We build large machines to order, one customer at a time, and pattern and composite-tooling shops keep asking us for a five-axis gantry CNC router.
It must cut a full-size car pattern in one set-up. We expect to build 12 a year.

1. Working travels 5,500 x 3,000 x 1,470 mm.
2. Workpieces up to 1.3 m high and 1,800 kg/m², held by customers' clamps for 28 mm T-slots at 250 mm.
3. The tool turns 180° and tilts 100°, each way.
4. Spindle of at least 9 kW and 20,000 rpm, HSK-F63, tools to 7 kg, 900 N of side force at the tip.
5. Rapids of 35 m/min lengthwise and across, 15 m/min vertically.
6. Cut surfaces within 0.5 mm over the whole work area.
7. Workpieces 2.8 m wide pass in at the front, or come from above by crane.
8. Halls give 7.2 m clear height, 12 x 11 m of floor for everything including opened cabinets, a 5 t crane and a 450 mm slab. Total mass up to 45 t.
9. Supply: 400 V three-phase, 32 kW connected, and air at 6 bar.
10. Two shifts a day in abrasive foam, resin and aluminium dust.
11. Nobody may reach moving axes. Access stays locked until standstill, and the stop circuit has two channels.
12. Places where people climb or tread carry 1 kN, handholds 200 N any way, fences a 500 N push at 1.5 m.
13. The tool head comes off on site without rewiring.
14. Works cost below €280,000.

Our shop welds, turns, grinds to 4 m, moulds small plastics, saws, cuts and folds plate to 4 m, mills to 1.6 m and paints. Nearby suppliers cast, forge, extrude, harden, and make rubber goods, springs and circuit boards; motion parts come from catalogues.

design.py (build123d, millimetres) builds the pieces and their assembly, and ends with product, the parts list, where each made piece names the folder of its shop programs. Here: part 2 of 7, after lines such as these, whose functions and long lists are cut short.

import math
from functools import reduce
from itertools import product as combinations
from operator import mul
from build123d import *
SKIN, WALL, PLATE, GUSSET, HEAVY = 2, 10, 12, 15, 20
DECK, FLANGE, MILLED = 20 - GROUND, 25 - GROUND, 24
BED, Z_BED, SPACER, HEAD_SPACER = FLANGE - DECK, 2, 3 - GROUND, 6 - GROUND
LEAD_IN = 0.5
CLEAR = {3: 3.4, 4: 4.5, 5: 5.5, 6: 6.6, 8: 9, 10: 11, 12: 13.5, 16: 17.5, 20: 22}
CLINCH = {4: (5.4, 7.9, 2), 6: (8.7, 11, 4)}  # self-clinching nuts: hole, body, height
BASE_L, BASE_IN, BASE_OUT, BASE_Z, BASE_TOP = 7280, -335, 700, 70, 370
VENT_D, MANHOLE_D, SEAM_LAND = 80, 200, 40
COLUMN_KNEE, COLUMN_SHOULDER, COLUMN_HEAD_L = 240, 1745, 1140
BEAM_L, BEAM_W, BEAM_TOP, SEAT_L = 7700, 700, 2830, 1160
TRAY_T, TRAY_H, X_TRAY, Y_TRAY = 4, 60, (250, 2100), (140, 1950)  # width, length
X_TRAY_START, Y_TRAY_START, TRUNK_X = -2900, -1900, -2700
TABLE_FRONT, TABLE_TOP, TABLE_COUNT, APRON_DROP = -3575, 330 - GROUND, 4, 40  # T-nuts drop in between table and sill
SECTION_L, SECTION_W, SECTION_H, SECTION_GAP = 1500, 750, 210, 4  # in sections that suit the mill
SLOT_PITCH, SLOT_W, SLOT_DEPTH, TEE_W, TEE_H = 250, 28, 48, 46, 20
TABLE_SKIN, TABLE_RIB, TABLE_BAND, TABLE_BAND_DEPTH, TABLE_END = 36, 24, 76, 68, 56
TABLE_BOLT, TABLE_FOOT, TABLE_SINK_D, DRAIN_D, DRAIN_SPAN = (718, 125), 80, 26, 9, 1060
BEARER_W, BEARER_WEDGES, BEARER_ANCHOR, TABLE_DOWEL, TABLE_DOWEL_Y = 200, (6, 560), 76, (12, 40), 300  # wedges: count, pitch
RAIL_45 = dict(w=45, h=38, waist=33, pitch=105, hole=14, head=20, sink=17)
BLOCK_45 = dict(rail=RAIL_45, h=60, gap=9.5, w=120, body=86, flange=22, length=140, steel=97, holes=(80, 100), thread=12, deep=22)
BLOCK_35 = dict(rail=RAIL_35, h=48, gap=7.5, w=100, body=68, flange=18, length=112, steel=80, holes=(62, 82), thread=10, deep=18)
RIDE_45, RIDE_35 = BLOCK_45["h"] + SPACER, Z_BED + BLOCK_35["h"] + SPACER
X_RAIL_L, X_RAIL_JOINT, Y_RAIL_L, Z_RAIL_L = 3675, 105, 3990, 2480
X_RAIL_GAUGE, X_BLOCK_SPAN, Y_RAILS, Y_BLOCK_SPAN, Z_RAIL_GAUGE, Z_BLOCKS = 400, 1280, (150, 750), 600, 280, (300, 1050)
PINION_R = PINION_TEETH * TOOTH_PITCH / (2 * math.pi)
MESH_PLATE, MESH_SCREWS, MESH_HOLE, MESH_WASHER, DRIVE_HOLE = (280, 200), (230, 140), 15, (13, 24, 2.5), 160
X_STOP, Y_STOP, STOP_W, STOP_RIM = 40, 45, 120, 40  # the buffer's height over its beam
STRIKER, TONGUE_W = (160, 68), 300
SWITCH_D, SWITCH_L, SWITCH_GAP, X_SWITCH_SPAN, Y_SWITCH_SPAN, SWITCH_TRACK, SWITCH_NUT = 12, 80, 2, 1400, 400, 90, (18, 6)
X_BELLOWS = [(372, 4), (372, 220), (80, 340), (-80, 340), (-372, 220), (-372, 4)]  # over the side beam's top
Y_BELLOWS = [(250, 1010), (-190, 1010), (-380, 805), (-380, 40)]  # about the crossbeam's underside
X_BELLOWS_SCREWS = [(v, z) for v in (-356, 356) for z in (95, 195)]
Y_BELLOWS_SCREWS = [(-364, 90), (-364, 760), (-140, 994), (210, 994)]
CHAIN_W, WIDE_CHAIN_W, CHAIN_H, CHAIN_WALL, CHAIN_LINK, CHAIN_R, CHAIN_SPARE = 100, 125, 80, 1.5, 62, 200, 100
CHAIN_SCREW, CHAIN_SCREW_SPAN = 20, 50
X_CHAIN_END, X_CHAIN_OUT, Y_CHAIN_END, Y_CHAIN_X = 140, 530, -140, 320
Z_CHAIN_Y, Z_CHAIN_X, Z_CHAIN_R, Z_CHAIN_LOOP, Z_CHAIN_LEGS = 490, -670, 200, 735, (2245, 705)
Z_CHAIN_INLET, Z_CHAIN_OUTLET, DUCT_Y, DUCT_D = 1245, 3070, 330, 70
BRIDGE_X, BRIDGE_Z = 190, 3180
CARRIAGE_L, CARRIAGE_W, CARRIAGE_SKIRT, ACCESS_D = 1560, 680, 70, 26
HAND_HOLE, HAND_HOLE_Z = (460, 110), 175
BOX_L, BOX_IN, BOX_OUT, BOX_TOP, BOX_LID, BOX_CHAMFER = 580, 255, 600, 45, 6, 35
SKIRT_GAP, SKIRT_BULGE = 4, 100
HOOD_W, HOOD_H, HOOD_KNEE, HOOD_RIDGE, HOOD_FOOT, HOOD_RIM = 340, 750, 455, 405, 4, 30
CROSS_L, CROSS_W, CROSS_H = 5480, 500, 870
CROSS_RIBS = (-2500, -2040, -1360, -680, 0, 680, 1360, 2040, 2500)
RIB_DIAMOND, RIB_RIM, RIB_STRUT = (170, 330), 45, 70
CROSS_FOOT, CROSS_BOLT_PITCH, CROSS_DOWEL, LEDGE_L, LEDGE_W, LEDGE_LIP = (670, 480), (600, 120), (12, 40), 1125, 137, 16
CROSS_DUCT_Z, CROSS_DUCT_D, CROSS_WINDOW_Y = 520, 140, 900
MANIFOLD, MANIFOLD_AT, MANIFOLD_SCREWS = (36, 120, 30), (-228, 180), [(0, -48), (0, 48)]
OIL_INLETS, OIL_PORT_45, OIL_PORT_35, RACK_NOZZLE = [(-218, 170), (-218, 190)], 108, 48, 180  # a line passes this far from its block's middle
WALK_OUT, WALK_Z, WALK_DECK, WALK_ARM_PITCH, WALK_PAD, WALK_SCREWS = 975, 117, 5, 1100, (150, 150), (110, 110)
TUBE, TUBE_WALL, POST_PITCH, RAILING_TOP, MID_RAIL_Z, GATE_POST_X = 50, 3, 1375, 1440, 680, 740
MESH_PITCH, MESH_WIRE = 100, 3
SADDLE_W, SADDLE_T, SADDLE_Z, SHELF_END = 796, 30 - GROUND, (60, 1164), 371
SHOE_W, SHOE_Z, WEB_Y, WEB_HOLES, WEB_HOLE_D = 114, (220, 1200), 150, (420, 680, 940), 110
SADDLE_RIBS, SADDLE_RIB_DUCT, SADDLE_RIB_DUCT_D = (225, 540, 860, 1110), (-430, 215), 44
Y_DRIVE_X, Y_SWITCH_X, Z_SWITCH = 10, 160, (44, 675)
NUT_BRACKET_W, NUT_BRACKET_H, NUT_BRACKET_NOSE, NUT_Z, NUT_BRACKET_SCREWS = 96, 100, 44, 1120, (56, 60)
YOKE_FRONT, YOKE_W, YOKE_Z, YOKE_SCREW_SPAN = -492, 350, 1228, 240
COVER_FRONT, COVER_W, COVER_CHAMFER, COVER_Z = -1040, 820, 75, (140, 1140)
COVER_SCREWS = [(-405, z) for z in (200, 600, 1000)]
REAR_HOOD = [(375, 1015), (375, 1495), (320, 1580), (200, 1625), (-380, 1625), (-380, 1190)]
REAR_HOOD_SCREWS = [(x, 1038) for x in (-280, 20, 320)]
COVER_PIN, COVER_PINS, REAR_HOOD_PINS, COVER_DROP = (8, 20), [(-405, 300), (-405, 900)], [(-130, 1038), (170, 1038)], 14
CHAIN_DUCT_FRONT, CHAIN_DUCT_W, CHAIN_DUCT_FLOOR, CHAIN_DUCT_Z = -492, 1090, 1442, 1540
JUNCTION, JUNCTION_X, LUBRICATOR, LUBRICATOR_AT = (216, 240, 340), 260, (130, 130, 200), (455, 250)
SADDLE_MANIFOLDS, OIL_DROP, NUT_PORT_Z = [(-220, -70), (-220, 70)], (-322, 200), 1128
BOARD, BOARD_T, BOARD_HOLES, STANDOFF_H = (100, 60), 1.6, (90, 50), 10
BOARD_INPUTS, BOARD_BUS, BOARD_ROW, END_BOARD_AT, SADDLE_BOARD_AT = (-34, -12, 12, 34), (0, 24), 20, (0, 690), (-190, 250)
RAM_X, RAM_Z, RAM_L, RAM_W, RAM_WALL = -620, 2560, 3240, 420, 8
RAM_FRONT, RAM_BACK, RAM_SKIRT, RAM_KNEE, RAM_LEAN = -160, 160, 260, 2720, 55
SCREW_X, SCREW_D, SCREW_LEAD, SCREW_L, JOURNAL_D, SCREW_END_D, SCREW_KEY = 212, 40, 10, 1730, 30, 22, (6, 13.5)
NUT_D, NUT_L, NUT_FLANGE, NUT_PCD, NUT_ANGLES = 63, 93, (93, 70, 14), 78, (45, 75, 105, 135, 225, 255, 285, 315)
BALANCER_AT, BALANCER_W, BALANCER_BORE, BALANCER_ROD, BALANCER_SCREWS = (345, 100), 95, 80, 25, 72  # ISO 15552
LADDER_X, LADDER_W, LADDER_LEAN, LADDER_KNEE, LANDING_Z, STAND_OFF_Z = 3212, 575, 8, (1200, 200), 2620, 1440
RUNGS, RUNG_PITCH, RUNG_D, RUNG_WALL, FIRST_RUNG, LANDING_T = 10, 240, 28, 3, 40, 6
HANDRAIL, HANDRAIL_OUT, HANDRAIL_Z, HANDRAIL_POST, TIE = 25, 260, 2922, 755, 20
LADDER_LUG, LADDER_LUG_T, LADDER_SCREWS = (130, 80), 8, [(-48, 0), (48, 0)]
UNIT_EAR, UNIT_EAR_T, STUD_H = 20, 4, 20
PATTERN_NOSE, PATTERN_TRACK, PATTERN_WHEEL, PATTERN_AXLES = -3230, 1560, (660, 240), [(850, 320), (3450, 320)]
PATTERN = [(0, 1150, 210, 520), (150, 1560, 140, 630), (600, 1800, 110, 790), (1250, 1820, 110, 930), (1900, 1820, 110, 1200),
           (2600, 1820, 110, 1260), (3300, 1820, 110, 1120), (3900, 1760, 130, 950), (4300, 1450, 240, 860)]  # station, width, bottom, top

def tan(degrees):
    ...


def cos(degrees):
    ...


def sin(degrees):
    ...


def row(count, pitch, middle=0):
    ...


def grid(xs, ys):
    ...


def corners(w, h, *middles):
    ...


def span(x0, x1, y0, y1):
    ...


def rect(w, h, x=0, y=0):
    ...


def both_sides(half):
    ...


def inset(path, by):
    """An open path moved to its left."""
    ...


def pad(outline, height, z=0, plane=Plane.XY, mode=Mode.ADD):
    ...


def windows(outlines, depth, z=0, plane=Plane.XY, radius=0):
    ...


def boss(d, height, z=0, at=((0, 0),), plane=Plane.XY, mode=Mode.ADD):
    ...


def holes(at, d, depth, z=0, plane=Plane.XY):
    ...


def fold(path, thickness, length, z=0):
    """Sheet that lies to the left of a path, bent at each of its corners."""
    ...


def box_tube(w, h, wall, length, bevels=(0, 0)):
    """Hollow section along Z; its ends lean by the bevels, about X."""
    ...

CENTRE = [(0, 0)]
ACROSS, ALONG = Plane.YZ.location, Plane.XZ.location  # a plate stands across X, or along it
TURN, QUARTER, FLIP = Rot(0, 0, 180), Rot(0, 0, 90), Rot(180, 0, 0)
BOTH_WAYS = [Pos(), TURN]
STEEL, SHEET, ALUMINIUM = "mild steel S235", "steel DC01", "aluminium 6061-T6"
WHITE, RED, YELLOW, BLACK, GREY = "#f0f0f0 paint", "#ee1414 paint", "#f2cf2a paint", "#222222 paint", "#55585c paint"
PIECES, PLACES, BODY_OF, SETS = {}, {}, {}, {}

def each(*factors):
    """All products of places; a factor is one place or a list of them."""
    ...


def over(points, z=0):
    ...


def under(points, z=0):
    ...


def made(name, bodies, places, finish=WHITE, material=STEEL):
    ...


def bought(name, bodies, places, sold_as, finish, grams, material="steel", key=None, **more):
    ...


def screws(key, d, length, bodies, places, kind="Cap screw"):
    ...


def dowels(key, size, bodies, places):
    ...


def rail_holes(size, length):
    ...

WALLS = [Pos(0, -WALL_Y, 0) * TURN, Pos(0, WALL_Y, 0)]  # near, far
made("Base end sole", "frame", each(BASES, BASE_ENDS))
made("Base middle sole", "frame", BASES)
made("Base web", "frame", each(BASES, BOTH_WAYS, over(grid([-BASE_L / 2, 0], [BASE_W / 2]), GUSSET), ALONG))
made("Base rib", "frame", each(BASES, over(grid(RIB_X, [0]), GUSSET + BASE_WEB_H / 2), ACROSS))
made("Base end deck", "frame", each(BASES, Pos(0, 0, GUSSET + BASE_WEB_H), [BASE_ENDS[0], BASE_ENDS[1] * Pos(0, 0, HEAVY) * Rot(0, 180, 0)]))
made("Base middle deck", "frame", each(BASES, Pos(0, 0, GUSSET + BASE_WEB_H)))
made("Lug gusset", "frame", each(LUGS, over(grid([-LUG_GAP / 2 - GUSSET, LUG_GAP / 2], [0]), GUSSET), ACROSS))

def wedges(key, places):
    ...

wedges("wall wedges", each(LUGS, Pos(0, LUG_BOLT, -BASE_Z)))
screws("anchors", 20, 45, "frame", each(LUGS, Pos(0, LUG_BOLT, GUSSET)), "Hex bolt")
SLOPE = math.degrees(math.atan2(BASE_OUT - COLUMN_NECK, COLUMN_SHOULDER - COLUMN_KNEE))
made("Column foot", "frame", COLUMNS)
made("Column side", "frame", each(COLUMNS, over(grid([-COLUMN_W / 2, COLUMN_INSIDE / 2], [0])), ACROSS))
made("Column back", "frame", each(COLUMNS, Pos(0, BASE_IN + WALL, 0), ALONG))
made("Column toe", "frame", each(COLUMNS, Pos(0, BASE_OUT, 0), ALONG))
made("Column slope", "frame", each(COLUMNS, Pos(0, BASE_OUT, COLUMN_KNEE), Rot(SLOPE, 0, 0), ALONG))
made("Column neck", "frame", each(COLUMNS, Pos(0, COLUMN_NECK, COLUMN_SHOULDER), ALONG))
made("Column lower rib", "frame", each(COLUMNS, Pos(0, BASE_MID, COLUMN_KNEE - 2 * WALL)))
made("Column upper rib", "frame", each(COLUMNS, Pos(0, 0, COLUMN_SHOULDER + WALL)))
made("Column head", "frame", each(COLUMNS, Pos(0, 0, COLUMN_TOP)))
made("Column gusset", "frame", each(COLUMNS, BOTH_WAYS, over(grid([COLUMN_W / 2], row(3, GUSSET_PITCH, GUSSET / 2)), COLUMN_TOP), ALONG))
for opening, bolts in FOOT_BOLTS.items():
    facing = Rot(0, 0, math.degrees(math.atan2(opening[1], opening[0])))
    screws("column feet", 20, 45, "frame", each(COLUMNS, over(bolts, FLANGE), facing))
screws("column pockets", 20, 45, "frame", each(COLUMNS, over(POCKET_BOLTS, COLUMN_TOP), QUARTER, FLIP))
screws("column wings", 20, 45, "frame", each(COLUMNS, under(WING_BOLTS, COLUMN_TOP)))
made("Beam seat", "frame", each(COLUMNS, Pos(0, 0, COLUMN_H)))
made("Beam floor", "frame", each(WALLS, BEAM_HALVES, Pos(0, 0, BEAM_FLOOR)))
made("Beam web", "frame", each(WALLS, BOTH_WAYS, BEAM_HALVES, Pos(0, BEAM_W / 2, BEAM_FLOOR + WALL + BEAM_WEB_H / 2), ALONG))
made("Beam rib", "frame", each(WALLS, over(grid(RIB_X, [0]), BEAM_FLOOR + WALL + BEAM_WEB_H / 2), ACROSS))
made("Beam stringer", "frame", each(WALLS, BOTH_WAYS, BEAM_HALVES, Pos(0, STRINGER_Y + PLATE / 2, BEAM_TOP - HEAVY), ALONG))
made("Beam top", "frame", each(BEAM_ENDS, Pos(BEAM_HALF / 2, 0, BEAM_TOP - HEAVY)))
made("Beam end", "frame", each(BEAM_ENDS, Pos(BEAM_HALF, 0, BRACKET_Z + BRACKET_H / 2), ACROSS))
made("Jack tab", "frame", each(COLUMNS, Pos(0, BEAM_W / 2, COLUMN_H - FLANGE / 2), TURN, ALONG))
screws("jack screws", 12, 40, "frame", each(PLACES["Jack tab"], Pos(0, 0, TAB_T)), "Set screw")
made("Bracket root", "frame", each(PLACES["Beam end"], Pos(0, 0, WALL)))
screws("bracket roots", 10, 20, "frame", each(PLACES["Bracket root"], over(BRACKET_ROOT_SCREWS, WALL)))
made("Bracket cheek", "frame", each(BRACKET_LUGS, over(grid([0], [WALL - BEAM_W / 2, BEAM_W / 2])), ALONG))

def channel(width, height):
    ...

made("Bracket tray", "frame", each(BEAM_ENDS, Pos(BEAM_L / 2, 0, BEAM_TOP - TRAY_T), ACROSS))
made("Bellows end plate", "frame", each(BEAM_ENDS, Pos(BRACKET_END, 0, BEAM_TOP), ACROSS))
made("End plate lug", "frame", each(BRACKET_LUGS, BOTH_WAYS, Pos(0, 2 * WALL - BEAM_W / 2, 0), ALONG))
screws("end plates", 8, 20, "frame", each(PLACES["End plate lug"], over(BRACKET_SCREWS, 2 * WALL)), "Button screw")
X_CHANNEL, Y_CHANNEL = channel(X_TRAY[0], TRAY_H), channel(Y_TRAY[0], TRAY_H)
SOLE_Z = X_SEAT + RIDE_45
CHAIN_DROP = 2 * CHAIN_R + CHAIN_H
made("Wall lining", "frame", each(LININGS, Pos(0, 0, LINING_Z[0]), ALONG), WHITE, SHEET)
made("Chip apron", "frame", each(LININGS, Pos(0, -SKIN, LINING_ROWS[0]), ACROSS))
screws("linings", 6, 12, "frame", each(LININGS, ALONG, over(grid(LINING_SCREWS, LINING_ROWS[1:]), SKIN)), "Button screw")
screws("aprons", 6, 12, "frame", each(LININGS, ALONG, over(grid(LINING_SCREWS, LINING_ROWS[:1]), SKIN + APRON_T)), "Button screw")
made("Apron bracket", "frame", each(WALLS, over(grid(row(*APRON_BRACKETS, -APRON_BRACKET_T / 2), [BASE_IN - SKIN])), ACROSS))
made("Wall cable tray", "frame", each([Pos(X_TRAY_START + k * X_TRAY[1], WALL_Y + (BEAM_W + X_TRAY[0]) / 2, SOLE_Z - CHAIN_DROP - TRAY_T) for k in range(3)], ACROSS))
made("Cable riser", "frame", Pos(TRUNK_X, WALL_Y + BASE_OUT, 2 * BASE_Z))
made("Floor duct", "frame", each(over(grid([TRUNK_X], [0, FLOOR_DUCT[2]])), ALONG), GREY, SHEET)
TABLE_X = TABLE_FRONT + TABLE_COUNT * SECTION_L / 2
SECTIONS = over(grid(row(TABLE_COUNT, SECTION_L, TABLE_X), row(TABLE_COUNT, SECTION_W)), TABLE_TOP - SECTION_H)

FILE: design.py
TABLE_BOLTS = corners(2 * TABLE_BOLT[0], 2 * TABLE_BOLT[1])
SLOTS, DRAINS = row(3, SLOT_PITCH), corners(DRAIN_SPAN, 2 * SLOT_PITCH)
TABLE_DOWELS, TABLE_DOWEL_DEPTH = [(side * TABLE_BOLT[0], side * TABLE_DOWEL_Y) for side in (-1, 1)], TABLE_DOWEL[1] / 2 + 2


def table_casting(stock=0):
    """Ribbed underneath, with a thick band under each T-slot; stock lies on its top and its underside."""
    cell = (SECTION_L - 2 * TABLE_END + TABLE_RIB) / 4
    with BuildPart() as casting:
        with BuildSketch(-Plane.XY.offset(SECTION_H + stock)):
            RectangleRounded(*(side - SECTION_GAP + 2 * stock * tan(1) for side in (SECTION_L, SECTION_W)), 12)
        extrude(amount=SECTION_H + 2 * stock, taper=1)
        with BuildSketch(Plane.XY.offset(-stock)):
            with GridLocations(cell, 0, 4, 1):
                RectangleRounded(*(side + 2 * stock * tan(2) for side in (cell - TABLE_RIB, SECTION_W - 2 * TABLE_RIB)), 30)
        extrude(amount=SECTION_H - TABLE_BAND_DEPTH + stock, taper=2, mode=Mode.SUBTRACT)
        with BuildSketch(Plane.XY.offset(SECTION_H - TABLE_BAND_DEPTH)):
            with GridLocations(cell, SLOT_PITCH, 4, 2):
                RectangleRounded(cell - 3 * TABLE_RIB, SLOT_PITCH - TABLE_BAND, 30)
        extrude(amount=TABLE_BAND_DEPTH - TABLE_SKIN, taper=15, mode=Mode.SUBTRACT)
        roofs = casting.faces().filter_by(Plane.XY).filter_by_position(Axis.Z, 1, SECTION_H - 1)
        fillet([edge for roof in roofs for edge in roof.outer_wire().edges()], 10)
    return casting.part


def make_table_section():
    with BuildPart() as section:
        add(table_casting())
        lip, floor = SECTION_H - SLOT_DEPTH + TEE_H, SECTION_H - SLOT_DEPTH
        tee = both_sides([(TEE_W / 2, floor), (TEE_W / 2, lip), (SLOT_W / 2, lip), (SLOT_W / 2, SECTION_H)])
        windows([[(y + u, z) for u, z in tee] for y in SLOTS], SECTION_L, -SECTION_L / 2, Plane.YZ)
        holes(DRAINS, DRAIN_D, SECTION_H)
        holes(TABLE_BOLTS, CLEAR[16], TABLE_FOOT)
        holes(TABLE_BOLTS, TABLE_SINK_D, SECTION_H, TABLE_FOOT)
        holes(TABLE_DOWELS, TABLE_DOWEL[0], TABLE_DOWEL_DEPTH)
    return section.part


made("Table section", "frame", SECTIONS, "grey steel", "cast iron")
screws("table", 16, 100, "frame", each(SECTIONS, over(TABLE_BOLTS, TABLE_FOOT)))
BEARER_L, BEARER_BOLT = TABLE_COUNT * SECTION_W, SECTION_L / 2 - TABLE_BOLT[0]
BEARER_H, END_BEARER_IN = TABLE_TOP - SECTION_H - BASE_Z, BEARER_W / 2 - 15
BEARER_ANCHORS = grid(row(*BEARER_WEDGES), [BEARER_ANCHOR])
BEARER_ROWS, END_BEARER_ROWS = {1: BEARER_BOLT, -1: -BEARER_BOLT}, {1: BEARER_BOLT - END_BEARER_IN}  # under a section's rear and front end


def bearer_dowels(rows):
    return [(middle + end * TABLE_DOWEL_Y, y) for end, y in rows.items() for middle in row(TABLE_COUNT, SECTION_W)]


def table_bearer(rows):
    """A ground bar on levelling wedges; its dowels line up the sections' slots."""
    pad(rect(BEARER_L, BEARER_W), BEARER_H)
    holes(grid([x for middle in row(TABLE_COUNT, SECTION_W) for x in row(2, 2 * TABLE_BOLT[1], middle)], rows.values()), 16, BEARER_H)
    holes(bearer_dowels(rows), TABLE_DOWEL[0], BEARER_H)
    holes(BEARER_ANCHORS, CLEAR[20], BEARER_H)


def make_table_bearer():
    with BuildPart() as bearer:
        table_bearer(BEARER_ROWS)
    return bearer.part


made("Table bearer", "frame", each(over(grid(row(TABLE_COUNT - 1, SECTION_L, TABLE_X), [0]), BASE_Z), QUARTER), GREY)


def make_table_end_bearer():
    with BuildPart() as bearer:
        table_bearer(END_BEARER_ROWS)
    return bearer.part


made("Table end bearer", "frame", each(Pos(TABLE_X, 0, BASE_Z), BOTH_WAYS, Pos(TABLE_COUNT * SECTION_L / 2 - END_BEARER_IN, 0), QUARTER), GREY)
BEARERS = PLACES["Table bearer"] + PLACES["Table end bearer"]
wedges("table wedges", each(BEARERS, over(BEARER_ANCHORS, -BASE_Z)))
screws("bearers", 20, 80, "frame", each(BEARERS, over(BEARER_ANCHORS, BEARER_H)), "Hex bolt")
dowels("table dowels", TABLE_DOWEL, "frame", each(SECTIONS, over(TABLE_DOWELS, -TABLE_DOWEL[1] / 2)))


def make_car_pattern():
    with BuildPart() as pattern:
        for x, width, bottom, top in PATTERN:
            with BuildSketch(Plane.YZ.offset(x)) as section:
                Polygon(*both_sides([(width / 2, bottom), (width / 2 - (top - bottom) / 6, top)]), align=None)
                fillet(section.vertices(), (top - bottom) / 3)
        loft()
        with BuildSketch(*(Plane.XZ.offset(y) for y in row(2, PATTERN_TRACK))):  # wheels
            with Locations(*PATTERN_AXLES):
                Circle(PATTERN_WHEEL[0] / 2)
            split(bisect_by=Plane.ZX)
        extrude(amount=PATTERN_WHEEL[1] / 2, both=True)
        windows([rect(900, 36, 0, z) for z in row(4, 58, 365)], 30, plane=Plane.YZ)  # grille
    return pattern.part


bought("Car pattern", "frame", Pos(PATTERN_NOSE, 0, TABLE_TOP), "workpiece: car styling pattern, tooling paste on foam", "#e8913a plastic", 450000, "ABS", prop=True)

# ================================================================ Ladder
LADDER = WALLS[0] * Pos(-LADDER_X, 0, 0)
LADDER_SIDES = each(LADDER, over(grid(row(2, LADDER_W), [0])))
LEANING, OUTWARD = Pos(0, *LADDER_KNEE) * Rot(LADDER_LEAN, 0, 0), Rot(-90, 0, 0)
LADDER_FACE = GUSSET + LADDER_LUG_T
SLOPE_OUT = BASE_OUT - (STAND_OFF_Z - BASE_TOP - COLUMN_KNEE) * tan(SLOPE)
STAND_OFF_START = SLOPE_OUT + LADDER_FACE / cos(SLOPE)


def ladder_out(z, offset=0):
    """How far out a line along the stringers lies at height z."""
    return LADDER_KNEE[0] - (z - LADDER_KNEE[1]) * tan(LADDER_LEAN) + offset / cos(LADDER_LEAN)


def make_ladder_boss():
    with BuildPart() as plate:
        pad(rect(*LADDER_LUG), GUSSET)
        holes(LADDER_SCREWS, 10, GUSSET)
    return plate.part


made("Ladder boss", "frame", each(LADDER_SIDES, Pos(0, BEAM_W / 2, LANDING_Z), OUTWARD)
     + each(LADDER_SIDES, Pos(0, SLOPE_OUT, STAND_OFF_Z), Rot(SLOPE, 0, 0), OUTWARD))


def make_ladder_lug():
    with BuildPart() as lug:
        pad(rect(*LADDER_LUG), LADDER_LUG_T)
        holes(LADDER_SCREWS, CLEAR[10], LADDER_LUG_T)
    return lug.part


made("Ladder lug", "frame", each(PLACES["Ladder boss"], Pos(0, 0, GUSSET)), YELLOW)
screws("ladder", 10, 20, "frame", each(PLACES["Ladder lug"], over(LADDER_SCREWS, LADDER_LUG_T)))


def make_ladder_stringer():
    with BuildPart() as stringer:
        box_tube(TUBE, TUBE, TUBE_WALL, (LANDING_Z - TUBE / 2 - LADDER_KNEE[1]) / cos(LADDER_LEAN), (-LADDER_LEAN, -LADDER_LEAN))
    return stringer.part


made("Ladder stringer", "frame", each(LADDER_SIDES, LEANING), YELLOW)


def make_ladder_leg():
    with BuildPart() as leg:
        box_tube(TUBE, TUBE, TUBE_WALL, LADDER_KNEE[1])
    return leg.part


made("Ladder leg", "frame", each(LADDER_SIDES, Pos(0, LADDER_KNEE[0], 0)), YELLOW)


def make_ladder_rung():
    with BuildPart() as rung:
        boss(RUNG_D, LADDER_W - TUBE)
        holes(CENTRE, RUNG_D - 2 * RUNG_WALL, LADDER_W)
    return rung.part


made("Ladder rung", "frame", each(LADDER_SIDES[0], LEANING, [Pos(TUBE / 2, 0, FIRST_RUNG + k * RUNG_PITCH) for k in range(RUNGS)], ACROSS), YELLOW)


def make_landing_arm():
    with BuildPart() as arm:
        box_tube(TUBE, TUBE, TUBE_WALL, round(ladder_out(LANDING_Z - TUBE, TUBE / 2)) - BEAM_W / 2 - LADDER_FACE)
    return arm.part


made("Landing arm", "frame", each(LADDER_SIDES, Pos(0, BEAM_W / 2 + LADDER_FACE, LANDING_Z), OUTWARD), YELLOW)


def make_landing():
    with BuildPart() as landing:
        wide, narrow, step = (LADDER_W + TUBE / 2) / 2, (LADDER_W - TUBE) / 2, HANDRAIL_POST - HANDRAIL - BEAM_W / 2
        pad(both_sides([(wide, TUBE), (wide, step), (narrow, step), (narrow, round(ladder_out(LANDING_Z)) - BEAM_W / 2)]), LANDING_T)
    return landing.part


made("Landing", "frame", LADDER * Pos(0, BEAM_W / 2, LANDING_Z + TUBE / 2), YELLOW)


def make_ladder_stay():
    with BuildPart() as stay:
        box_tube(TUBE, TUBE, TUBE_WALL, ladder_out(STAND_OFF_Z, -TUBE / 2) - STAND_OFF_START, (SLOPE, LADDER_LEAN))
    return stay.part


made("Ladder stay", "frame", each(LADDER_SIDES, Pos(0, STAND_OFF_START, STAND_OFF_Z), OUTWARD), YELLOW)


def make_handrail():
    with BuildPart() as handrail:
        length = (HANDRAIL_Z - LADDER_KNEE[1] - HANDRAIL_OUT * sin(LADDER_LEAN)) / cos(LADDER_LEAN) - FIRST_RUNG
        box_tube(HANDRAIL, HANDRAIL, SKIN, length, (0, -LADDER_LEAN))
    return handrail.part


made("Handrail", "frame", each(LADDER_SIDES, LEANING, Pos(0, HANDRAIL_OUT, FIRST_RUNG)), YELLOW)


def make_handrail_tie():
    with BuildPart() as tie:
        box_tube(TIE, TIE, SKIN, HANDRAIL_OUT - (TUBE + HANDRAIL) / 2)
    return tie.part


made("Handrail tie", "frame", each(LADDER_SIDES, LEANING, [Pos(0, TUBE / 2, FIRST_RUNG + 15 + k * RUNG_PITCH) for k in range(RUNGS)], OUTWARD), YELLOW)


def make_handrail_post():
    with BuildPart() as post:
        box_tube(HANDRAIL, HANDRAIL, SKIN, HANDRAIL_Z - LANDING_Z - TUBE / 2)
    return post.part


made("Handrail post", "frame", each(LADDER_SIDES, Pos(0, HANDRAIL_POST, LANDING_Z + TUBE / 2)), YELLOW)


def make_handrail_top():
    with BuildPart() as top:
        box_tube(HANDRAIL, HANDRAIL, SKIN, round(ladder_out(HANDRAIL_Z, HANDRAIL_OUT)) - HANDRAIL_POST + HANDRAIL)
    return top.part


made("Handrail top", "frame", each(LADDER_SIDES, Pos(0, HANDRAIL_POST - HANDRAIL / 2, HANDRAIL_Z + HANDRAIL / 2), OUTWARD), YELLOW)


# ================================================================ Carriages
BRIDGE, RAM = Pos(BRIDGE_X, 0, BRIDGE_Z), Pos(RAM_X, 0, RAM_Z)
CARRIAGES = each(Pos(BRIDGE_X, 0, SOLE_Z), WALLS)
CARRIAGE_INSIDE = CARRIAGE_L - 2 * WALL
CARRIAGE_DECK_Z, BOX_H = BRIDGE_Z - 2 * FLANGE - SOLE_Z, BRIDGE_Z + BOX_TOP - SOLE_Z
X_BLOCKS = corners(X_BLOCK_SPAN, X_RAIL_GAUGE)
X_BLOCK_SCREWS = corners(*BLOCK_45["holes"], *X_BLOCKS)
X_DRIVE = (0, BEAM_W / 2 + 20)
X_SWITCHES = grid(row(2, X_SWITCH_SPAN), [SWITCH_TRACK])
X_OIL_PORTS, X_NOZZLES = corners(X_BLOCK_SPAN + 2 * OIL_PORT_45, X_RAIL_GAUGE), grid(row(2, 2 * RACK_NOZZLE), [round(X_DRIVE[1] - PINION_R)])
X_CHAIN_SCREWS = grid([X_CHAIN_END + CHAIN_SCREW], row(2, CHAIN_SCREW_SPAN, X_CHAIN_OUT))
CROSS_BOLTS = grid(row(2, CROSS_BOLT_PITCH[0]), row(4, CROSS_BOLT_PITCH[1]))
CROSS_DOWELS = grid(row(2, CROSS_BOLT_PITCH[0]), [0])
HOOD_DEPTH = BOX_OUT - BOX_IN
HOOD = [(HOOD_DEPTH, 0), (HOOD_DEPTH, HOOD_KNEE), (HOOD_RIDGE - BOX_IN, HOOD_H), (0, HOOD_H)]
HOOD_SCREWS = corners(HOOD_W + HOOD_RIM, HOOD_DEPTH - 100, (0, HOOD_DEPTH / 2 + 10))
HOOD_WINDOW = span(WALL - HOOD_W / 2, HOOD_W / 2 - WALL, -WALL, HOOD_DEPTH - PLATE)
BOX_FACE_OUT = BOX_OUT + 3 + BOX_CHAMFER
BOX_FACE = [(BOX_FACE_OUT - BOX_CHAMFER, 0), (BOX_FACE_OUT, BOX_CHAMFER), (BOX_FACE_OUT, BOX_H)]
SKIRT = both_sides([(CARRIAGE_INSIDE / 2, CARRIAGE_W / 2), (2 * SKIRT_BULGE, CARRIAGE_W / 2), (SKIRT_BULGE, CARRIAGE_W / 2 + SKIRT_BULGE)])


def make_carriage_sole():
    with BuildPart() as sole:
        pad(rect(CARRIAGE_INSIDE, CARRIAGE_W), FLANGE)
        pad(span(-BOX_L / 2, BOX_L / 2, 0, BOX_OUT), FLANGE)
        holes([X_DRIVE], DRIVE_HOLE, FLANGE)
        windows([span(-40, 90, X_CHAIN_OUT - 54, X_CHAIN_OUT + 48)], FLANGE, radius=WALL)  # cables
        holes(X_BLOCK_SCREWS, CLEAR[12], FLANGE)
        holes(corners(*MESH_SCREWS, X_DRIVE) + X_SWITCHES, 12, FLANGE)
        holes(X_CHAIN_SCREWS, 6, FLANGE)
        holes(X_OIL_PORTS + X_NOZZLES, CLEAR[6], FLANGE)
    return sole.part


made("Carriage sole", "bridge", CARRIAGES)


def make_carriage_rib():  # runs on outward as the wall of the gear box
    with BuildPart() as rib:
        pad(span(WALL - CARRIAGE_W / 2, BOX_OUT - WALL, FLANGE, CARRIAGE_DECK_Z), WALL)
        face = BOX_FACE_OUT - TRAY_T
        pad([(BOX_IN, FLANGE), (BOX_OUT, FLANGE), (BOX_OUT, TRAY_T), (face, TRAY_T + face - BOX_OUT), (face, BOX_H), (BOX_IN, BOX_H)], WALL)
        holes([(0, (FLANGE + CARRIAGE_DECK_Z) / 2)], VENT_D, WALL)
    return rib.part


made("Carriage rib", "bridge", each(CARRIAGES, over(grid([-BOX_L / 2, BOX_L / 2 - WALL], [0])), ACROSS))


def make_carriage_inner_side():
    with BuildPart() as plate:
        pad(span(-CARRIAGE_INSIDE / 2, CARRIAGE_INSIDE / 2, FLANGE, CARRIAGE_DECK_Z), WALL)
    return plate.part


made("Carriage inner side", "bridge", each(CARRIAGES, Pos(0, WALL - CARRIAGE_W / 2), ALONG))


def make_carriage_outer_side():
    with BuildPart() as plate:
        pad(span(0, (CARRIAGE_INSIDE - BOX_L) / 2, FLANGE, CARRIAGE_DECK_Z), WALL)
    return plate.part


made("Carriage outer side", "bridge", each(CARRIAGES, over(grid([-CARRIAGE_INSIDE / 2, BOX_L / 2], [CARRIAGE_W / 2])), ALONG))


def make_carriage_box_face():
    with BuildPart() as plate:
        fold(BOX_FACE, TRAY_T, BOX_L, -BOX_L / 2)
    return plate.part


made("Carriage box face", "bridge", each(CARRIAGES, ACROSS))


def make_carriage_skirt():  # covers rack and pinion from bellows to bellows
    with BuildPart() as skirt:
        fold(SKIRT, SKIN, SOLE_Z - BEAM_TOP - SKIRT_GAP)
    return skirt.part


made("Carriage skirt", "bridge", each(CARRIAGES, Pos(0, 0, BEAM_TOP + SKIRT_GAP - SOLE_Z)), BLACK, SHEET)


def make_carriage_deck():
    with BuildPart() as deck:
        pad(rect(CARRIAGE_INSIDE, CARRIAGE_W), FLANGE)
        windows([span(-BOX_L / 2 - 1, BOX_L / 2 + 1, BOX_IN - 1, BOX_OUT)], FLANGE)
        holes(X_BLOCK_SCREWS, ACCESS_D, FLANGE)
        holes(CROSS_BOLTS, 20, FLANGE)
        holes(CROSS_DOWELS, CROSS_DOWEL[0], FLANGE)
    return deck.part


made("Carriage deck", "bridge", each(CARRIAGES, Pos(0, 0, CARRIAGE_DECK_Z)))


def make_carriage_box_lid():
    with BuildPart() as lid:
        pad(span(-BOX_L / 2, BOX_L / 2, 0, BOX_FACE_OUT - BOX_IN), BOX_LID)
        windows([HOOD_WINDOW], BOX_LID, radius=BOX_LID)
        holes(HOOD_SCREWS, 6, BOX_LID)
    return lid.part


made("Carriage box lid", "bridge", each(CARRIAGES, Pos(0, BOX_IN, BOX_H)))


def make_carriage_end():
    with BuildPart() as plate:
        gable = inset(X_BELLOWS, -5)[1:3]
        pad(both_sides([(gable[0][0], CARRIAGE_SKIRT), *gable]), WALL)
        pad(span(-CARRIAGE_W / 2, CARRIAGE_W / 2, CARRIAGE_SKIRT, BRIDGE_Z - FLANGE - BEAM_TOP), WALL)
        windows([rect(*HAND_HOLE, 0, HAND_HOLE_Z)], WALL, radius=HEAVY)  # to the oil lines and the limit switch, under the bellows
        windows([rect(STOP_W + 2 * WALL, 2 * (SOLE_Z - BEAM_TOP))], WALL)  # passes over the X stop
        holes(X_BELLOWS_SCREWS, 6, WALL)
    return plate.part


made("Carriage end", "bridge", each(CARRIAGES, BOTH_WAYS, Pos(CARRIAGE_INSIDE / 2, 0, BEAM_TOP - SOLE_Z), ACROSS))


def make_drive_hood_foot():
    with BuildPart() as foot:
        pad(span(-HOOD_W / 2 - HOOD_RIM, HOOD_W / 2 + HOOD_RIM, 0, HOOD_DEPTH), HOOD_FOOT)
        windows([HOOD_WINDOW], HOOD_FOOT, radius=BOX_LID)
        holes(HOOD_SCREWS, CLEAR[6], HOOD_FOOT)
    return foot.part


made("Drive hood foot", "bridge", each(PLACES["Carriage box lid"], Pos(0, 0, BOX_LID)))
screws("drive hoods", 6, 10, "bridge", each(PLACES["Drive hood foot"], over(HOOD_SCREWS, HOOD_FOOT)), "Button screw")


def make_drive_hood():
    with BuildPart() as hood:
        fold(HOOD, SKIN, HOOD_W - 2 * SKIN, SKIN - HOOD_W / 2)
    return hood.part


made("Drive hood", "bridge", each(PLACES["Drive hood foot"], Pos(0, 0, HOOD_FOOT), ACROSS), WHITE, SHEET)


def make_drive_hood_side():
    with BuildPart() as plate:
        pad([(0, 0), *HOOD], SKIN)
    return plate.part


made("Drive hood side", "bridge", each(PLACES["Drive hood"], [Pos(0, 0, -HOOD_W / 2), Pos(0, 0, HOOD_W / 2 - SKIN)]), WHITE, SHEET)

# ================================================================ Crossbeam
CROSS_HALVES = each(BRIDGE, over(grid([0], row(2, CROSS_L / 2))))
CROSS_INSIDE = (HEAVY - CROSS_W / 2, CROSS_W / 2 - PLATE)
CROSS_ENDS = [BRIDGE * Pos(0, -CROSS_L / 2) * ALONG, BRIDGE * Pos(0, CROSS_L / 2 + WALL) * ALONG]
Y_SEAT, Y_RACK_SEAT = -CROSS_W / 2 - FLANGE, CROSS_H + FLANGE
SHELF_Z = Y_RACK_SEAT + RIDE_45
WALK_PADS = grid(row(3, WALK_ARM_PITCH), [WALK_Z])


def on_cross_ends(x, z):
    """Places on the outer faces of both end plates."""
    return [CROSS_ENDS[0] * Pos(x, z, WALL), CROSS_ENDS[1] * Pos(x, z, 0) * Rot(0, 180, 0)]


def make_crossbeam_front():
    with BuildPart() as plate:
        pad(span(-CROSS_L / 4, CROSS_L / 4, 0, CROSS_H), HEAVY)
        holes(grid([y - CROSS_L / 4 for y in rail_holes(RAIL_45, Y_RAIL_L) if y > 0], Y_RAILS), 12, HEAVY)
    return plate.part


made("Crossbeam front", "bridge", [CROSS_HALVES[0] * Pos(CROSS_INSIDE[0], 0) * TURN * ACROSS, CROSS_HALVES[1] * Pos(-CROSS_W / 2, 0) * ACROSS])


def make_crossbeam_chord():  # top and bottom
    with BuildPart() as chord:
        pad(span(*CROSS_INSIDE, -CROSS_L / 4, CROSS_L / 4), PLATE)
    return chord.part


made("Crossbeam chord", "bridge", each([Pos(), Pos(0, 0, CROSS_H - PLATE)], CROSS_HALVES))


def make_crossbeam_rib():  # four diagonals round a cable way
    with BuildPart() as rib:
        w, h = (CROSS_INSIDE[1] - CROSS_INSIDE[0]) / 2, CROSS_H / 2 - PLATE
        pad(rect(2 * w, 2 * h), WALL)
        a, b = RIB_DIAMOND
        corner = [(w - RIB_RIM, h - RIB_RIM), (RIB_STRUT, h - RIB_RIM), (w - RIB_RIM, 2 * RIB_STRUT)]
        windows([[(a, 0), (0, b), (-a, 0), (0, -b)]] + [[(i * x, j * z) for x, z in corner] for i, j in corners(2, 2)], WALL, radius=HEAVY)
    return rib.part


made("Crossbeam rib", "bridge", each(BRIDGE, [Pos(sum(CROSS_INSIDE) / 2, y + WALL / 2, CROSS_H / 2) for y in CROSS_RIBS], ALONG))


def make_crossbeam_back():
    with BuildPart() as plate:
        pad(span(-CROSS_L / 4, CROSS_L / 4, 0, CROSS_H), PLATE)
        holes(grid(row(2, 2 * CROSS_WINDOW_Y), [CROSS_DUCT_Z]), MANHOLE_D, PLATE)
        holes(corners(*WALK_SCREWS, *WALK_PADS), 12, PLATE)
    return plate.part

made("Crossbeam back", "bridge", each(CROSS_HALVES, Pos(CROSS_INSIDE[1], 0), ACROSS))


def make_crossbeam_end():
    with BuildPart() as plate:
        pad([*Y_BELLOWS, (-CROSS_W / 2 - 40, Y_BELLOWS[-1][1]), (-CROSS_W / 2, 0), (CROSS_W / 2, 0)], WALL)
        holes([(0, CROSS_DUCT_Z)], CROSS_DUCT_D, WALL)
        holes(Y_BELLOWS_SCREWS + [(MANIFOLD_AT[0] + x, MANIFOLD_AT[1] + z) for x, z in MANIFOLD_SCREWS], 6, WALL)
        holes(corners(*BOARD_HOLES, END_BOARD_AT), 3, WALL)
        holes(OIL_INLETS, CLEAR[8], WALL)
    return plate.part


made("Crossbeam end", "bridge", CROSS_ENDS)


def make_crossbeam_foot():
    with BuildPart() as foot:
        pad(rect(*CROSS_FOOT), FLANGE)
        holes(CROSS_BOLTS, CLEAR[20], FLANGE)
        holes(CROSS_DOWELS, CROSS_DOWEL[0], FLANGE)
    return foot.part


made("Crossbeam foot", "bridge", each(PLACES["Carriage deck"], Pos(0, 0, FLANGE)))
screws("crossbeam", 20, 45, "bridge", each(PLACES["Crossbeam foot"], over(CROSS_BOLTS, FLANGE)))
dowels("crossbeam dowels", CROSS_DOWEL, "bridge", each(PLACES["Crossbeam foot"], over(CROSS_DOWELS, -CROSS_DOWEL[1] / 2)))
LEDGE, LEDGE_Z = channel(LEDGE_W, LEDGE_LIP), Y_BELLOWS[-1][1] - SKIN


def make_bellows_ledge():  # guides the bellows' lower edge and shuts the Y ways from below
    with BuildPart() as ledge:
        fold(LEDGE, SKIN, LEDGE_L)
    return ledge.part


made("Bellows ledge", "bridge", each(BRIDGE, over(grid([-(CROSS_W + LEDGE_W) / 2], row(4, LEDGE_L, LEDGE_L / 2)), LEDGE_Z), ALONG), BLACK, SHEET)


def make_bridge_cable_tray():
    with BuildPart() as tray:
        fold(Y_CHANNEL, TRAY_T, Y_TRAY[1])
        chain_end = Y_TRAY_START + Y_TRAY[1] - Y_CHAIN_END + CHAIN_SCREW
        holes(grid(row(2, CHAIN_SCREW_SPAN, Y_CHAIN_X - (CROSS_W + Y_TRAY[0]) / 2), [chain_end]), CLINCH[6][0], -TRAY_T, plane=Plane.XZ)
    return tray.part


made("Bridge cable tray", "bridge", each(BRIDGE, [Pos((CROSS_W + Y_TRAY[0]) / 2, Y_TRAY_START + k * Y_TRAY[1], SHELF_Z - CHAIN_DROP - TRAY_T) for k in (1, 2)], ALONG))


def make_oil_manifold():
    with BuildPart() as manifold:
        pad(rect(*MANIFOLD[:2]), MANIFOLD[2])
        holes(MANIFOLD_SCREWS, CLEAR[6], MANIFOLD[2])
    return manifold.part


bought("Oil manifold", ["bridge", "saddle"], on_cross_ends(*MANIFOLD_AT) + each(BRIDGE, over(SADDLE_MANIFOLDS, SHELF_Z + FLANGE)),
       "lubrication metering manifold, 5 outlets", BLACK, 320, "aluminium")
screws("manifolds", 6, 40, ["bridge", "saddle"], each(PLACES["Oil manifold"], over(MANIFOLD_SCREWS, MANIFOLD[2])))

# ---- Walkway and railing
WALK_L, WALK_IN, WALK_TOP = 4 * POST_PITCH + TUBE, CROSS_W / 2 + PLATE, WALK_Z + TUBE / 2
WALK_ENDS = row(2, 4 * POST_PITCH)
WALK_ARMS = [y for middle in row(2, CROSS_L / 2) for y in row(3, WALK_ARM_PITCH, middle)] + WALK_ENDS
MESH_H = RAILING_TOP - WALK_TOP - TUBE


def make_walkway_pad():
    with BuildPart() as plate:
        pad(rect(*WALK_PAD), PLATE)
        holes(corners(*WALK_SCREWS) + CENTRE, CLEAR[12], PLATE)
    return plate.part


made("Walkway pad", "bridge", each(PLACES["Crossbeam back"], over(WALK_PADS, PLATE)), BLACK)
screws("walkway", 12, 25, "bridge", each(PLACES["Walkway pad"], over(corners(*WALK_SCREWS), PLATE)))


def make_walkway_arm():
    with BuildPart() as arm:
        box_tube(TUBE, TUBE, TRAY_T, WALK_OUT - TUBE / 2 - WALK_IN)
    return arm.part


made("Walkway arm", "bridge", each(BRIDGE, over(grid([WALK_IN], WALK_ARMS), WALK_Z), ACROSS), BLACK)


def make_walkway_edge():
    with BuildPart() as edge:
        box_tube(TUBE, TUBE, TUBE_WALL, WALK_L)
    return edge.part


made("Walkway edge", "bridge", BRIDGE * Pos(WALK_OUT, WALK_L / 2, WALK_Z) * ALONG, BLACK)


def make_walkway_deck():
    with BuildPart() as deck:
        pad(span(WALL, WALK_OUT - TUBE / 2 - WALK_IN - WALL, 0, WALK_L / 2 - TUBE - WALL), WALK_DECK)
    return deck.part


made("Walkway deck", "bridge", each(BRIDGE, over(grid([WALK_IN], [TUBE + WALL - WALK_L / 2, 0]), WALK_TOP)), BLACK)


def make_railing_post():
    with BuildPart() as post:
        box_tube(TUBE, TUBE, TUBE_WALL, MESH_H)
    return post.part


made("Railing post", "bridge", each(BRIDGE, over(grid([WALK_OUT], row(5, POST_PITCH)), WALK_TOP)), YELLOW)


def make_railing_top():
    with BuildPart() as top:
        box_tube(TUBE, TUBE, TUBE_WALL, WALK_L)
    return top.part


made("Railing top", "bridge", BRIDGE * Pos(WALK_OUT, WALK_L / 2, RAILING_TOP - TUBE / 2) * ALONG, YELLOW)


def make_railing_knee_bar():
    with BuildPart() as bar:
        box_tube(TUBE, TUBE, TUBE_WALL, POST_PITCH - TUBE)
    return bar.part


made("Railing knee bar", "bridge", each(BRIDGE, over(grid([WALK_OUT], row(4, POST_PITCH, (POST_PITCH - TUBE) / 2)), MID_RAIL_Z), ALONG), YELLOW)


def make_railing_end_post():
    with BuildPart() as post:
        box_tube(TUBE, TUBE, TUBE_WALL, MID_RAIL_Z - TUBE / 2 - WALK_TOP)
    return post.part


made("Railing end post", "bridge", each(BRIDGE, over(grid([GATE_POST_X], WALK_ENDS), WALK_TOP)), YELLOW)


def make_railing_return():
    with BuildPart() as tube:
        box_tube(TUBE, TUBE, TUBE_WALL, WALK_OUT - GATE_POST_X)
    return tube.part


made("Railing return", "bridge", each(BRIDGE, over(grid([GATE_POST_X - TUBE / 2], WALK_ENDS), MID_RAIL_Z), ACROSS), YELLOW)


def make_railing_mesh():
    with BuildPart() as mesh:
        across, up = POST_PITCH // MESH_PITCH, int(MESH_H // MESH_PITCH)
        w, h = (POST_PITCH - TUBE / 2) / across, MESH_H / up
        with BuildSketch():
            Rectangle(across * w + MESH_WIRE, up * h + MESH_WIRE)
            with GridLocations(w, h, across, up):
                Rectangle(w - MESH_WIRE, h - MESH_WIRE, mode=Mode.SUBTRACT)
        extrude(amount=MESH_WIRE)
    return mesh.part


bought("Railing mesh", "bridge", each(BRIDGE, over(grid([WALK_OUT + TUBE / 2], row(4, POST_PITCH)), WALK_TOP + (MESH_H + TUBE) / 2), ACROSS),
       "welded wire mesh panel 1350 x 1250, 3 mm wire", YELLOW, 1950, STEEL)

# ================================================================ Saddle
SADDLE_BACK = Y_SEAT - RIDE_45
SADDLE_FRONT = SADDLE_BACK - SADDLE_T
RAM_AT = (RAM_X - BRIDGE_X, RAM_Z - BRIDGE_Z)  # the ram's foot in the bridge's sizes
SHOE_X = RAM_AT[0] + RAM_BACK + RIDE_35
Y_BLOCKS = grid(row(2, Y_BLOCK_SPAN), Y_RAILS)
Y_BLOCK_SCREWS = corners(*BLOCK_45["holes"], *Y_BLOCKS)
SHOE_SCREWS = corners(*reversed(BLOCK_35["holes"]), *grid([0], Z_BLOCKS))
SHOE_SWITCHES = grid(row(2, 2 * Z_SWITCH[0]), [Z_SWITCH[1]])
NUT_BRACKET_BOLTS = corners(*NUT_BRACKET_SCREWS, (0, NUT_Z - NUT_BRACKET_H / 2))
NUT_BRACKET_L = SADDLE_FRONT - SPACER - RAM_AT[0] - SCREW_X
NUT_SCREWS = [(NUT_PCD / 2 * cos(a), NUT_PCD / 2 * sin(a)) for a in NUT_ANGLES]
Y_SWITCHES = grid([Y_SWITCH_X], row(2, Y_SWITCH_SPAN))
Y_CHAIN_SCREWS = grid(row(2, CHAIN_SCREW_SPAN, Y_CHAIN_X), [Y_CHAIN_END - CHAIN_SCREW])
JUNCTION_SCREWS, LUBRICATOR_SCREWS = (grid([0], row(2, size[1] + UNIT_EAR)) for size in (JUNCTION, LUBRICATOR))
Y_NOZZLE = (round(Y_DRIVE_X - PINION_R), RACK_NOZZLE)
Y_STOP_Z = sum(Y_RAILS) / 2
COVER_DEPTH = Y_BELLOWS[-1][0] - SKIN - COVER_FRONT
SADDLE_COVER = [(COVER_DEPTH, COVER_W / 2), (COVER_CHAMFER, COVER_W / 2), (0, COVER_W / 2 - COVER_CHAMFER),
                (0, COVER_CHAMFER - COVER_W / 2), (COVER_CHAMFER, -COVER_W / 2), (COVER_DEPTH, -COVER_W / 2)]
CHAIN_BRACKET_X, CHAIN_BRACKET_Z = Z_CHAIN_X + Z_CHAIN_R + CHAIN_H / 2, SADDLE_Z[1] + HEAVY


def make_saddle_plate():
    with BuildPart() as plate:
        pad(span(-SADDLE_W / 2, SADDLE_W / 2, *SADDLE_Z), SADDLE_T)
        pad(span(-YOKE_W / 2, YOKE_W / 2, SADDLE_Z[0], YOKE_Z), SADDLE_T)
        holes(Y_BLOCK_SCREWS + NUT_BRACKET_BOLTS, CLEAR[12], SADDLE_T)
        holes([(middle + y, z) for middle in row(2, Z_RAIL_GAUGE) for y, z in SHOE_SCREWS], 18, SADDLE_T)  # for the driver, and oil lines
        holes([(0, NUT_PORT_Z)], CLEAR[6], SADDLE_T)
        holes(grid(row(2, YOKE_SCREW_SPAN), [SADDLE_T / 2]), 12, 28, -YOKE_Z, Plane.XZ)
    return plate.part


made("Saddle plate", "saddle", BRIDGE * Pos(SADDLE_FRONT, 0) * ACROSS)
screws("saddle", 12, 50, "saddle", each(PLACES["Saddle plate"], under(Y_BLOCK_SCREWS)))
screws("nut bracket", 12, 50, "saddle", each(PLACES["Saddle plate"], over(NUT_BRACKET_BOLTS, SADDLE_T)))


def make_saddle_web():
    with BuildPart() as web:
        depth = SADDLE_FRONT - SHOE_X - FLANGE
        pad(span(0, depth, SHOE_Z[0], SADDLE_Z[1]), HEAVY)
        pad(span(depth + YOKE_FRONT - SADDLE_FRONT, depth, SHOE_Z[0], YOKE_Z), HEAVY)
        holes(grid([depth / 2], WEB_HOLES), WEB_HOLE_D, HEAVY)
    return web.part


made("Saddle web", "saddle", each(BRIDGE, over(grid([SHOE_X + FLANGE], [-WEB_Y, WEB_Y + HEAVY])), ALONG))


def make_saddle_rib():  # ties shoe and web to the plate against side loads
    with BuildPart() as rib:
        shoe, web, skirt, edge = SHOE_X + FLANGE, WEB_Y + HEAVY, (Z_RAIL_GAUGE + SHOE_W) / 2, SADDLE_W / 2 - WALL
        pad([(shoe, web), (SADDLE_FRONT, web), (SADDLE_FRONT, edge), (SADDLE_FRONT - 3 * WALL, edge), (RAM_AT[0] + RAM_SKIRT + 5, skirt), (shoe, skirt)], GUSSET)
        holes([SADDLE_RIB_DUCT], SADDLE_RIB_DUCT_D, GUSSET)
    return rib.part


made("Saddle rib", "saddle", each(BRIDGE, [Pos(0, 0, z) for z in SADDLE_RIBS], [Pos(), Pos(0, 0, GUSSET) * FLIP]))


def make_saddle_shoe():  # carries two of the ram's blocks
    with BuildPart() as shoe:
        pad(span(-SHOE_W / 2, SHOE_W / 2, *SHOE_Z), FLANGE)
        holes(SHOE_SCREWS, CLEAR[10], FLANGE)
        holes(SHOE_SWITCHES, SWITCH_D, FLANGE)
        holes(grid(row(2, 2 * OIL_PORT_35), [z + OIL_PORT_35 for z in Z_BLOCKS]), CLEAR[5], FLANGE)
    return shoe.part


made("Saddle shoe", "saddle", each(BRIDGE, over(grid([SHOE_X], row(2, Z_RAIL_GAUGE))), ACROSS))
screws("shoes", 10, 40, "saddle", each(PLACES["Saddle shoe"], over(SHOE_SCREWS, FLANGE)))


def make_saddle_shelf():
    with BuildPart() as shelf:
        pad(span(SADDLE_BACK, SHELF_END, -SADDLE_W / 2, SADDLE_W / 2), FLANGE)
        pad(rect(LUBRICATOR[0] + 3 * UNIT_EAR, LUBRICATOR[1] + 3 * UNIT_EAR, LUBRICATOR_AT[0] - UNIT_EAR, LUBRICATOR_AT[1]), FLANGE)
        holes([(Y_DRIVE_X, 0)], DRIVE_HOLE, FLANGE)
        windows([span(Y_CHAIN_X - 60, SHELF_END + HEAVY, -90, 40)], FLANGE, radius=WALL)  # cables
        holes(corners(*reversed(MESH_SCREWS), (Y_DRIVE_X, 0)) + Y_SWITCHES, 12, FLANGE)
        holes(Y_CHAIN_SCREWS + [(x, y + v) for x, y in SADDLE_MANIFOLDS for _, v in MANIFOLD_SCREWS], 6, FLANGE)
        windows([rect(70, 40, SADDLE_BACK, y) for y in row(2, 2 * OIL_DROP[1])], FLANGE, radius=WALL)  # oil lines
        holes([Y_NOZZLE], CLEAR[6], FLANGE)
        holes([(JUNCTION_X, y) for _, y in JUNCTION_SCREWS] + [(LUBRICATOR_AT[0], LUBRICATOR_AT[1] + y) for _, y in LUBRICATOR_SCREWS], 5, -14, FLANGE)
        holes(corners(*BOARD_HOLES, SADDLE_BOARD_AT), 3, -WALL, FLANGE)
    return shelf.part


made("Saddle shelf", "saddle", BRIDGE * Pos(0, 0, SHELF_Z))


def make_saddle_cheek():  # takes the bellows, both covers and the buffer's blow
    with BuildPart() as cheek:
        front, back, tongue = COVER_SCREWS[0][0] - 25, SADDLE_BACK + WALL, -CROSS_W / 2 - WALL
        low, high, top = LEDGE_Z + LEDGE_LIP + 4, SHELF_Z, REAR_HOOD_SCREWS[0][1] + 22
        pad([(front, low), (back, low), (back, Y_RAILS[1] + 45), (Y_BELLOWS[1][0], high), (SHELF_END, high), (SHELF_END, top), (front, top)], WALL)
        pad(span(back, tongue, Y_STOP_Z - TONGUE_W / 2, Y_STOP_Z + TONGUE_W / 2), WALL)
        holes(Y_BELLOWS_SCREWS + COVER_SCREWS + REAR_HOOD_SCREWS, 6, WALL)
        holes(COVER_PINS + REAR_HOOD_PINS, COVER_PIN[0], WALL)
    return cheek.part


made("Saddle cheek", "saddle", each(BRIDGE, over(grid([0], [-SADDLE_W / 2, SADDLE_W / 2 + WALL])), ALONG))
for key, points in (("saddle cover", COVER_SCREWS), ("rear hood", REAR_HOOD_SCREWS)):
    near_cheek, far_cheek = PLACES["Saddle cheek"]
    screws(key, 6, 12, "saddle", each(near_cheek, over(points, WALL + SKIN)) + each(far_cheek, under(points, -SKIN)), "Button screw")
dowels("cover pins", COVER_PIN, "saddle", each(near_cheek, over(COVER_PINS + REAR_HOOD_PINS)) + each(far_cheek, under(COVER_PINS + REAR_HOOD_PINS, WALL)))


def make_nut_bracket():
    with BuildPart() as bracket:
        pad(span(-NUT_BRACKET_NOSE, NUT_BRACKET_L, -NUT_BRACKET_W / 2, NUT_BRACKET_W / 2), -NUT_BRACKET_H)
        holes(CENTRE, NUT_D, -NUT_BRACKET_H)
        chamfer(bracket.edges().filter_by(GeomType.CIRCLE).sort_by(Axis.Z)[-1], LEAD_IN)
        holes(NUT_SCREWS, 8, -22)
        holes(corners(*NUT_BRACKET_SCREWS, (0, -NUT_BRACKET_H / 2)), 12, -28, NUT_BRACKET_L, Plane.YZ)
    return bracket.part


made("Nut bracket", "saddle", BRIDGE * Pos(RAM_AT[0] + SCREW_X, 0, NUT_Z), "blackened steel", "steel C45")


def make_nut_spacer():  # ground until the nut runs in line with the screw; the screws' clearance gives the rest
    with BuildPart() as spacer:
        pad(rect(NUT_BRACKET_W, NUT_BRACKET_H), SPACER)
        holes(corners(*NUT_BRACKET_SCREWS), CLEAR[12], SPACER)
    return spacer.part


made("Nut spacer", "saddle", each(PLACES["Saddle plate"], Pos(0, NUT_Z - NUT_BRACKET_H / 2, -SPACER)), "grey steel")


def make_balancer_yoke():  # lies on the webs; the balancers' rods hang from it
    with BuildPart() as yoke:
        pad(span(YOKE_FRONT - SADDLE_BACK, 0, -YOKE_W / 2, YOKE_W / 2), HEAVY)
        holes(grid([RAM_AT[0] + BALANCER_AT[0] - SADDLE_BACK], row(2, 2 * BALANCER_AT[1])), 21, HEAVY)
        holes(grid([-SADDLE_T / 2], row(2, YOKE_SCREW_SPAN)), CLEAR[12], HEAVY)
    return yoke.part


made("Balancer yoke", "saddle", BRIDGE * Pos(SADDLE_BACK, 0, YOKE_Z), BLACK)
screws("yoke", 12, 40, "saddle", each(PLACES["Balancer yoke"], over(grid([-SADDLE_T / 2], row(2, YOKE_SCREW_SPAN)), HEAVY)))


def make_chain_bracket():
    with BuildPart() as bracket:
        inner, outer, top = Z_CHAIN_Y - CHAIN_W / 2, Z_CHAIN_Y + CHAIN_W / 2, Z_CHAIN_LOOP + Z_CHAIN_LEGS[1] - CHAIN_BRACKET_Z
        bar = 2 * (Z_CHAIN_INLET - CHAIN_BRACKET_Z)
        pad(both_sides([(inner - 20, 0), (inner - 20, -60), (outer + 70, -60), (outer, bar), (outer, top), (inner, top), (inner, bar)]), WALL)
        windows([rect(YOKE_W + 1, 2 * (YOKE_Z + HEAVY - CHAIN_BRACKET_Z))], WALL)  # straddles the yoke
        windows([rect(DUCT_D + 30, DUCT_D, y, bar / 2) for y in row(2, 2 * DUCT_Y + 20)], WALL, radius=HEAVY)
        holes([(y, top - CHAIN_SCREW) for middle in row(2, 2 * Z_CHAIN_Y) for y in row(2, CHAIN_SCREW_SPAN, middle)], 6, WALL)
    return bracket.part


made("Chain bracket", "saddle", BRIDGE * Pos(CHAIN_BRACKET_X, 0, CHAIN_BRACKET_Z) * ACROSS, BLACK)


def make_saddle_cover():
    with BuildPart() as cover:
        fold(SADDLE_COVER, SKIN, COVER_Z[1] - COVER_Z[0] - 2 * SKIN, SKIN)
        holes([(x - COVER_FRONT, z - COVER_Z[0]) for x, z in COVER_SCREWS], CLEAR[6], COVER_W, -COVER_W / 2, Plane.XZ)
        for x, z in COVER_PINS:  # hooks, on which it hangs while its screws are out
            front, top = x - COVER_FRONT - CLEAR[8] / 2, z - COVER_Z[0] + CLEAR[8] / 2
            windows([span(front, front + CLEAR[8], top - COVER_DROP - CLEAR[8], top), span(front, COVER_DEPTH, top - COVER_DROP - CLEAR[8], top - COVER_DROP)],
                    COVER_W, -COVER_W / 2, Plane.XZ)
    return cover.part


made("Saddle cover", "saddle", BRIDGE * Pos(COVER_FRONT, 0, COVER_Z[0]), WHITE, SHEET)


def make_saddle_cover_lid():  # top and bottom, open to the rear round the ram
    with BuildPart() as lid:
        depth = COVER_DEPTH - 50
        pad([(depth, COVER_W / 2), *SADDLE_COVER[1:-1], (depth, -COVER_W / 2)], SKIN)
        windows([span(RAM_AT[0] + RAM_FRONT - WALL - COVER_FRONT, COVER_DEPTH, -RAM_W / 2 - 6, RAM_W / 2 + 6)], SKIN, radius=5)
    return lid.part


made("Saddle cover lid", "saddle", each(PLACES["Saddle cover"], [Pos(), Pos(0, 0, COVER_Z[1] - COVER_Z[0] - SKIN)]), WHITE, SHEET)
REAR_HOOD_Z = REAR_HOOD[0][1]
REAR_WRAP = [(x, z - REAR_HOOD_Z) for x, z in REAR_HOOD]


def make_rear_hood():
    with BuildPart() as hood:
        fold(REAR_WRAP, SKIN, COVER_W - 2 * SKIN, SKIN - COVER_W / 2)
        windows([span(0, Z_CHAIN_INLET - REAR_HOOD_Z + DUCT_D / 2, y - DUCT_D / 2, y + DUCT_D / 2) for y in row(2, 2 * DUCT_Y)],
                SKIN, REAR_WRAP[-1][0], Plane.YZ, radius=HEAVY)
        windows([rect(2 * (YOKE_Z + HEAVY + 5 - REAR_HOOD_Z), YOKE_W + WALL), *(rect(DUCT_D, DUCT_D, CHAIN_DUCT_Z - REAR_HOOD_Z, y) for y in row(2, 2 * DUCT_Y))],
                SKIN, REAR_WRAP[-1][0], Plane.YZ, radius=5)  # yoke and cables
        windows([rect(8, 240, z, y) for z, y in grid(row(8, 24, 340), row(2, 400))], -SKIN, REAR_WRAP[0][0], Plane.YZ, radius=3)  # vents
    return hood.part


made("Rear hood", "saddle", BRIDGE * Pos(0, 0, REAR_HOOD_Z) * ALONG, WHITE, SHEET)


def make_rear_hood_side():
    with BuildPart() as plate:
        pad([*REAR_WRAP[:-1], (REAR_WRAP[-1][0], 0)], SKIN)
        holes([(x, z - REAR_HOOD_Z) for x, z in REAR_HOOD_SCREWS], CLEAR[6], SKIN)
        windows([rect(CLEAR[8], 2 * (z - REAR_HOOD_Z) + CLEAR[8], x) for x, z in REAR_HOOD_PINS], SKIN)  # it stands on pins while its screws are out
    return plate.part


made("Rear hood side", "saddle", each(PLACES["Rear hood"], [Pos(0, 0, -COVER_W / 2), Pos(0, 0, COVER_W / 2 - SKIN)]), WHITE, SHEET)
CHAIN_DUCT = [REAR_HOOD[-2], (CHAIN_DUCT_FRONT, REAR_HOOD[-2][1]), (CHAIN_DUCT_FRONT, CHAIN_DUCT_FLOOR), (REAR_HOOD[-2][0], CHAIN_DUCT_FLOOR)]
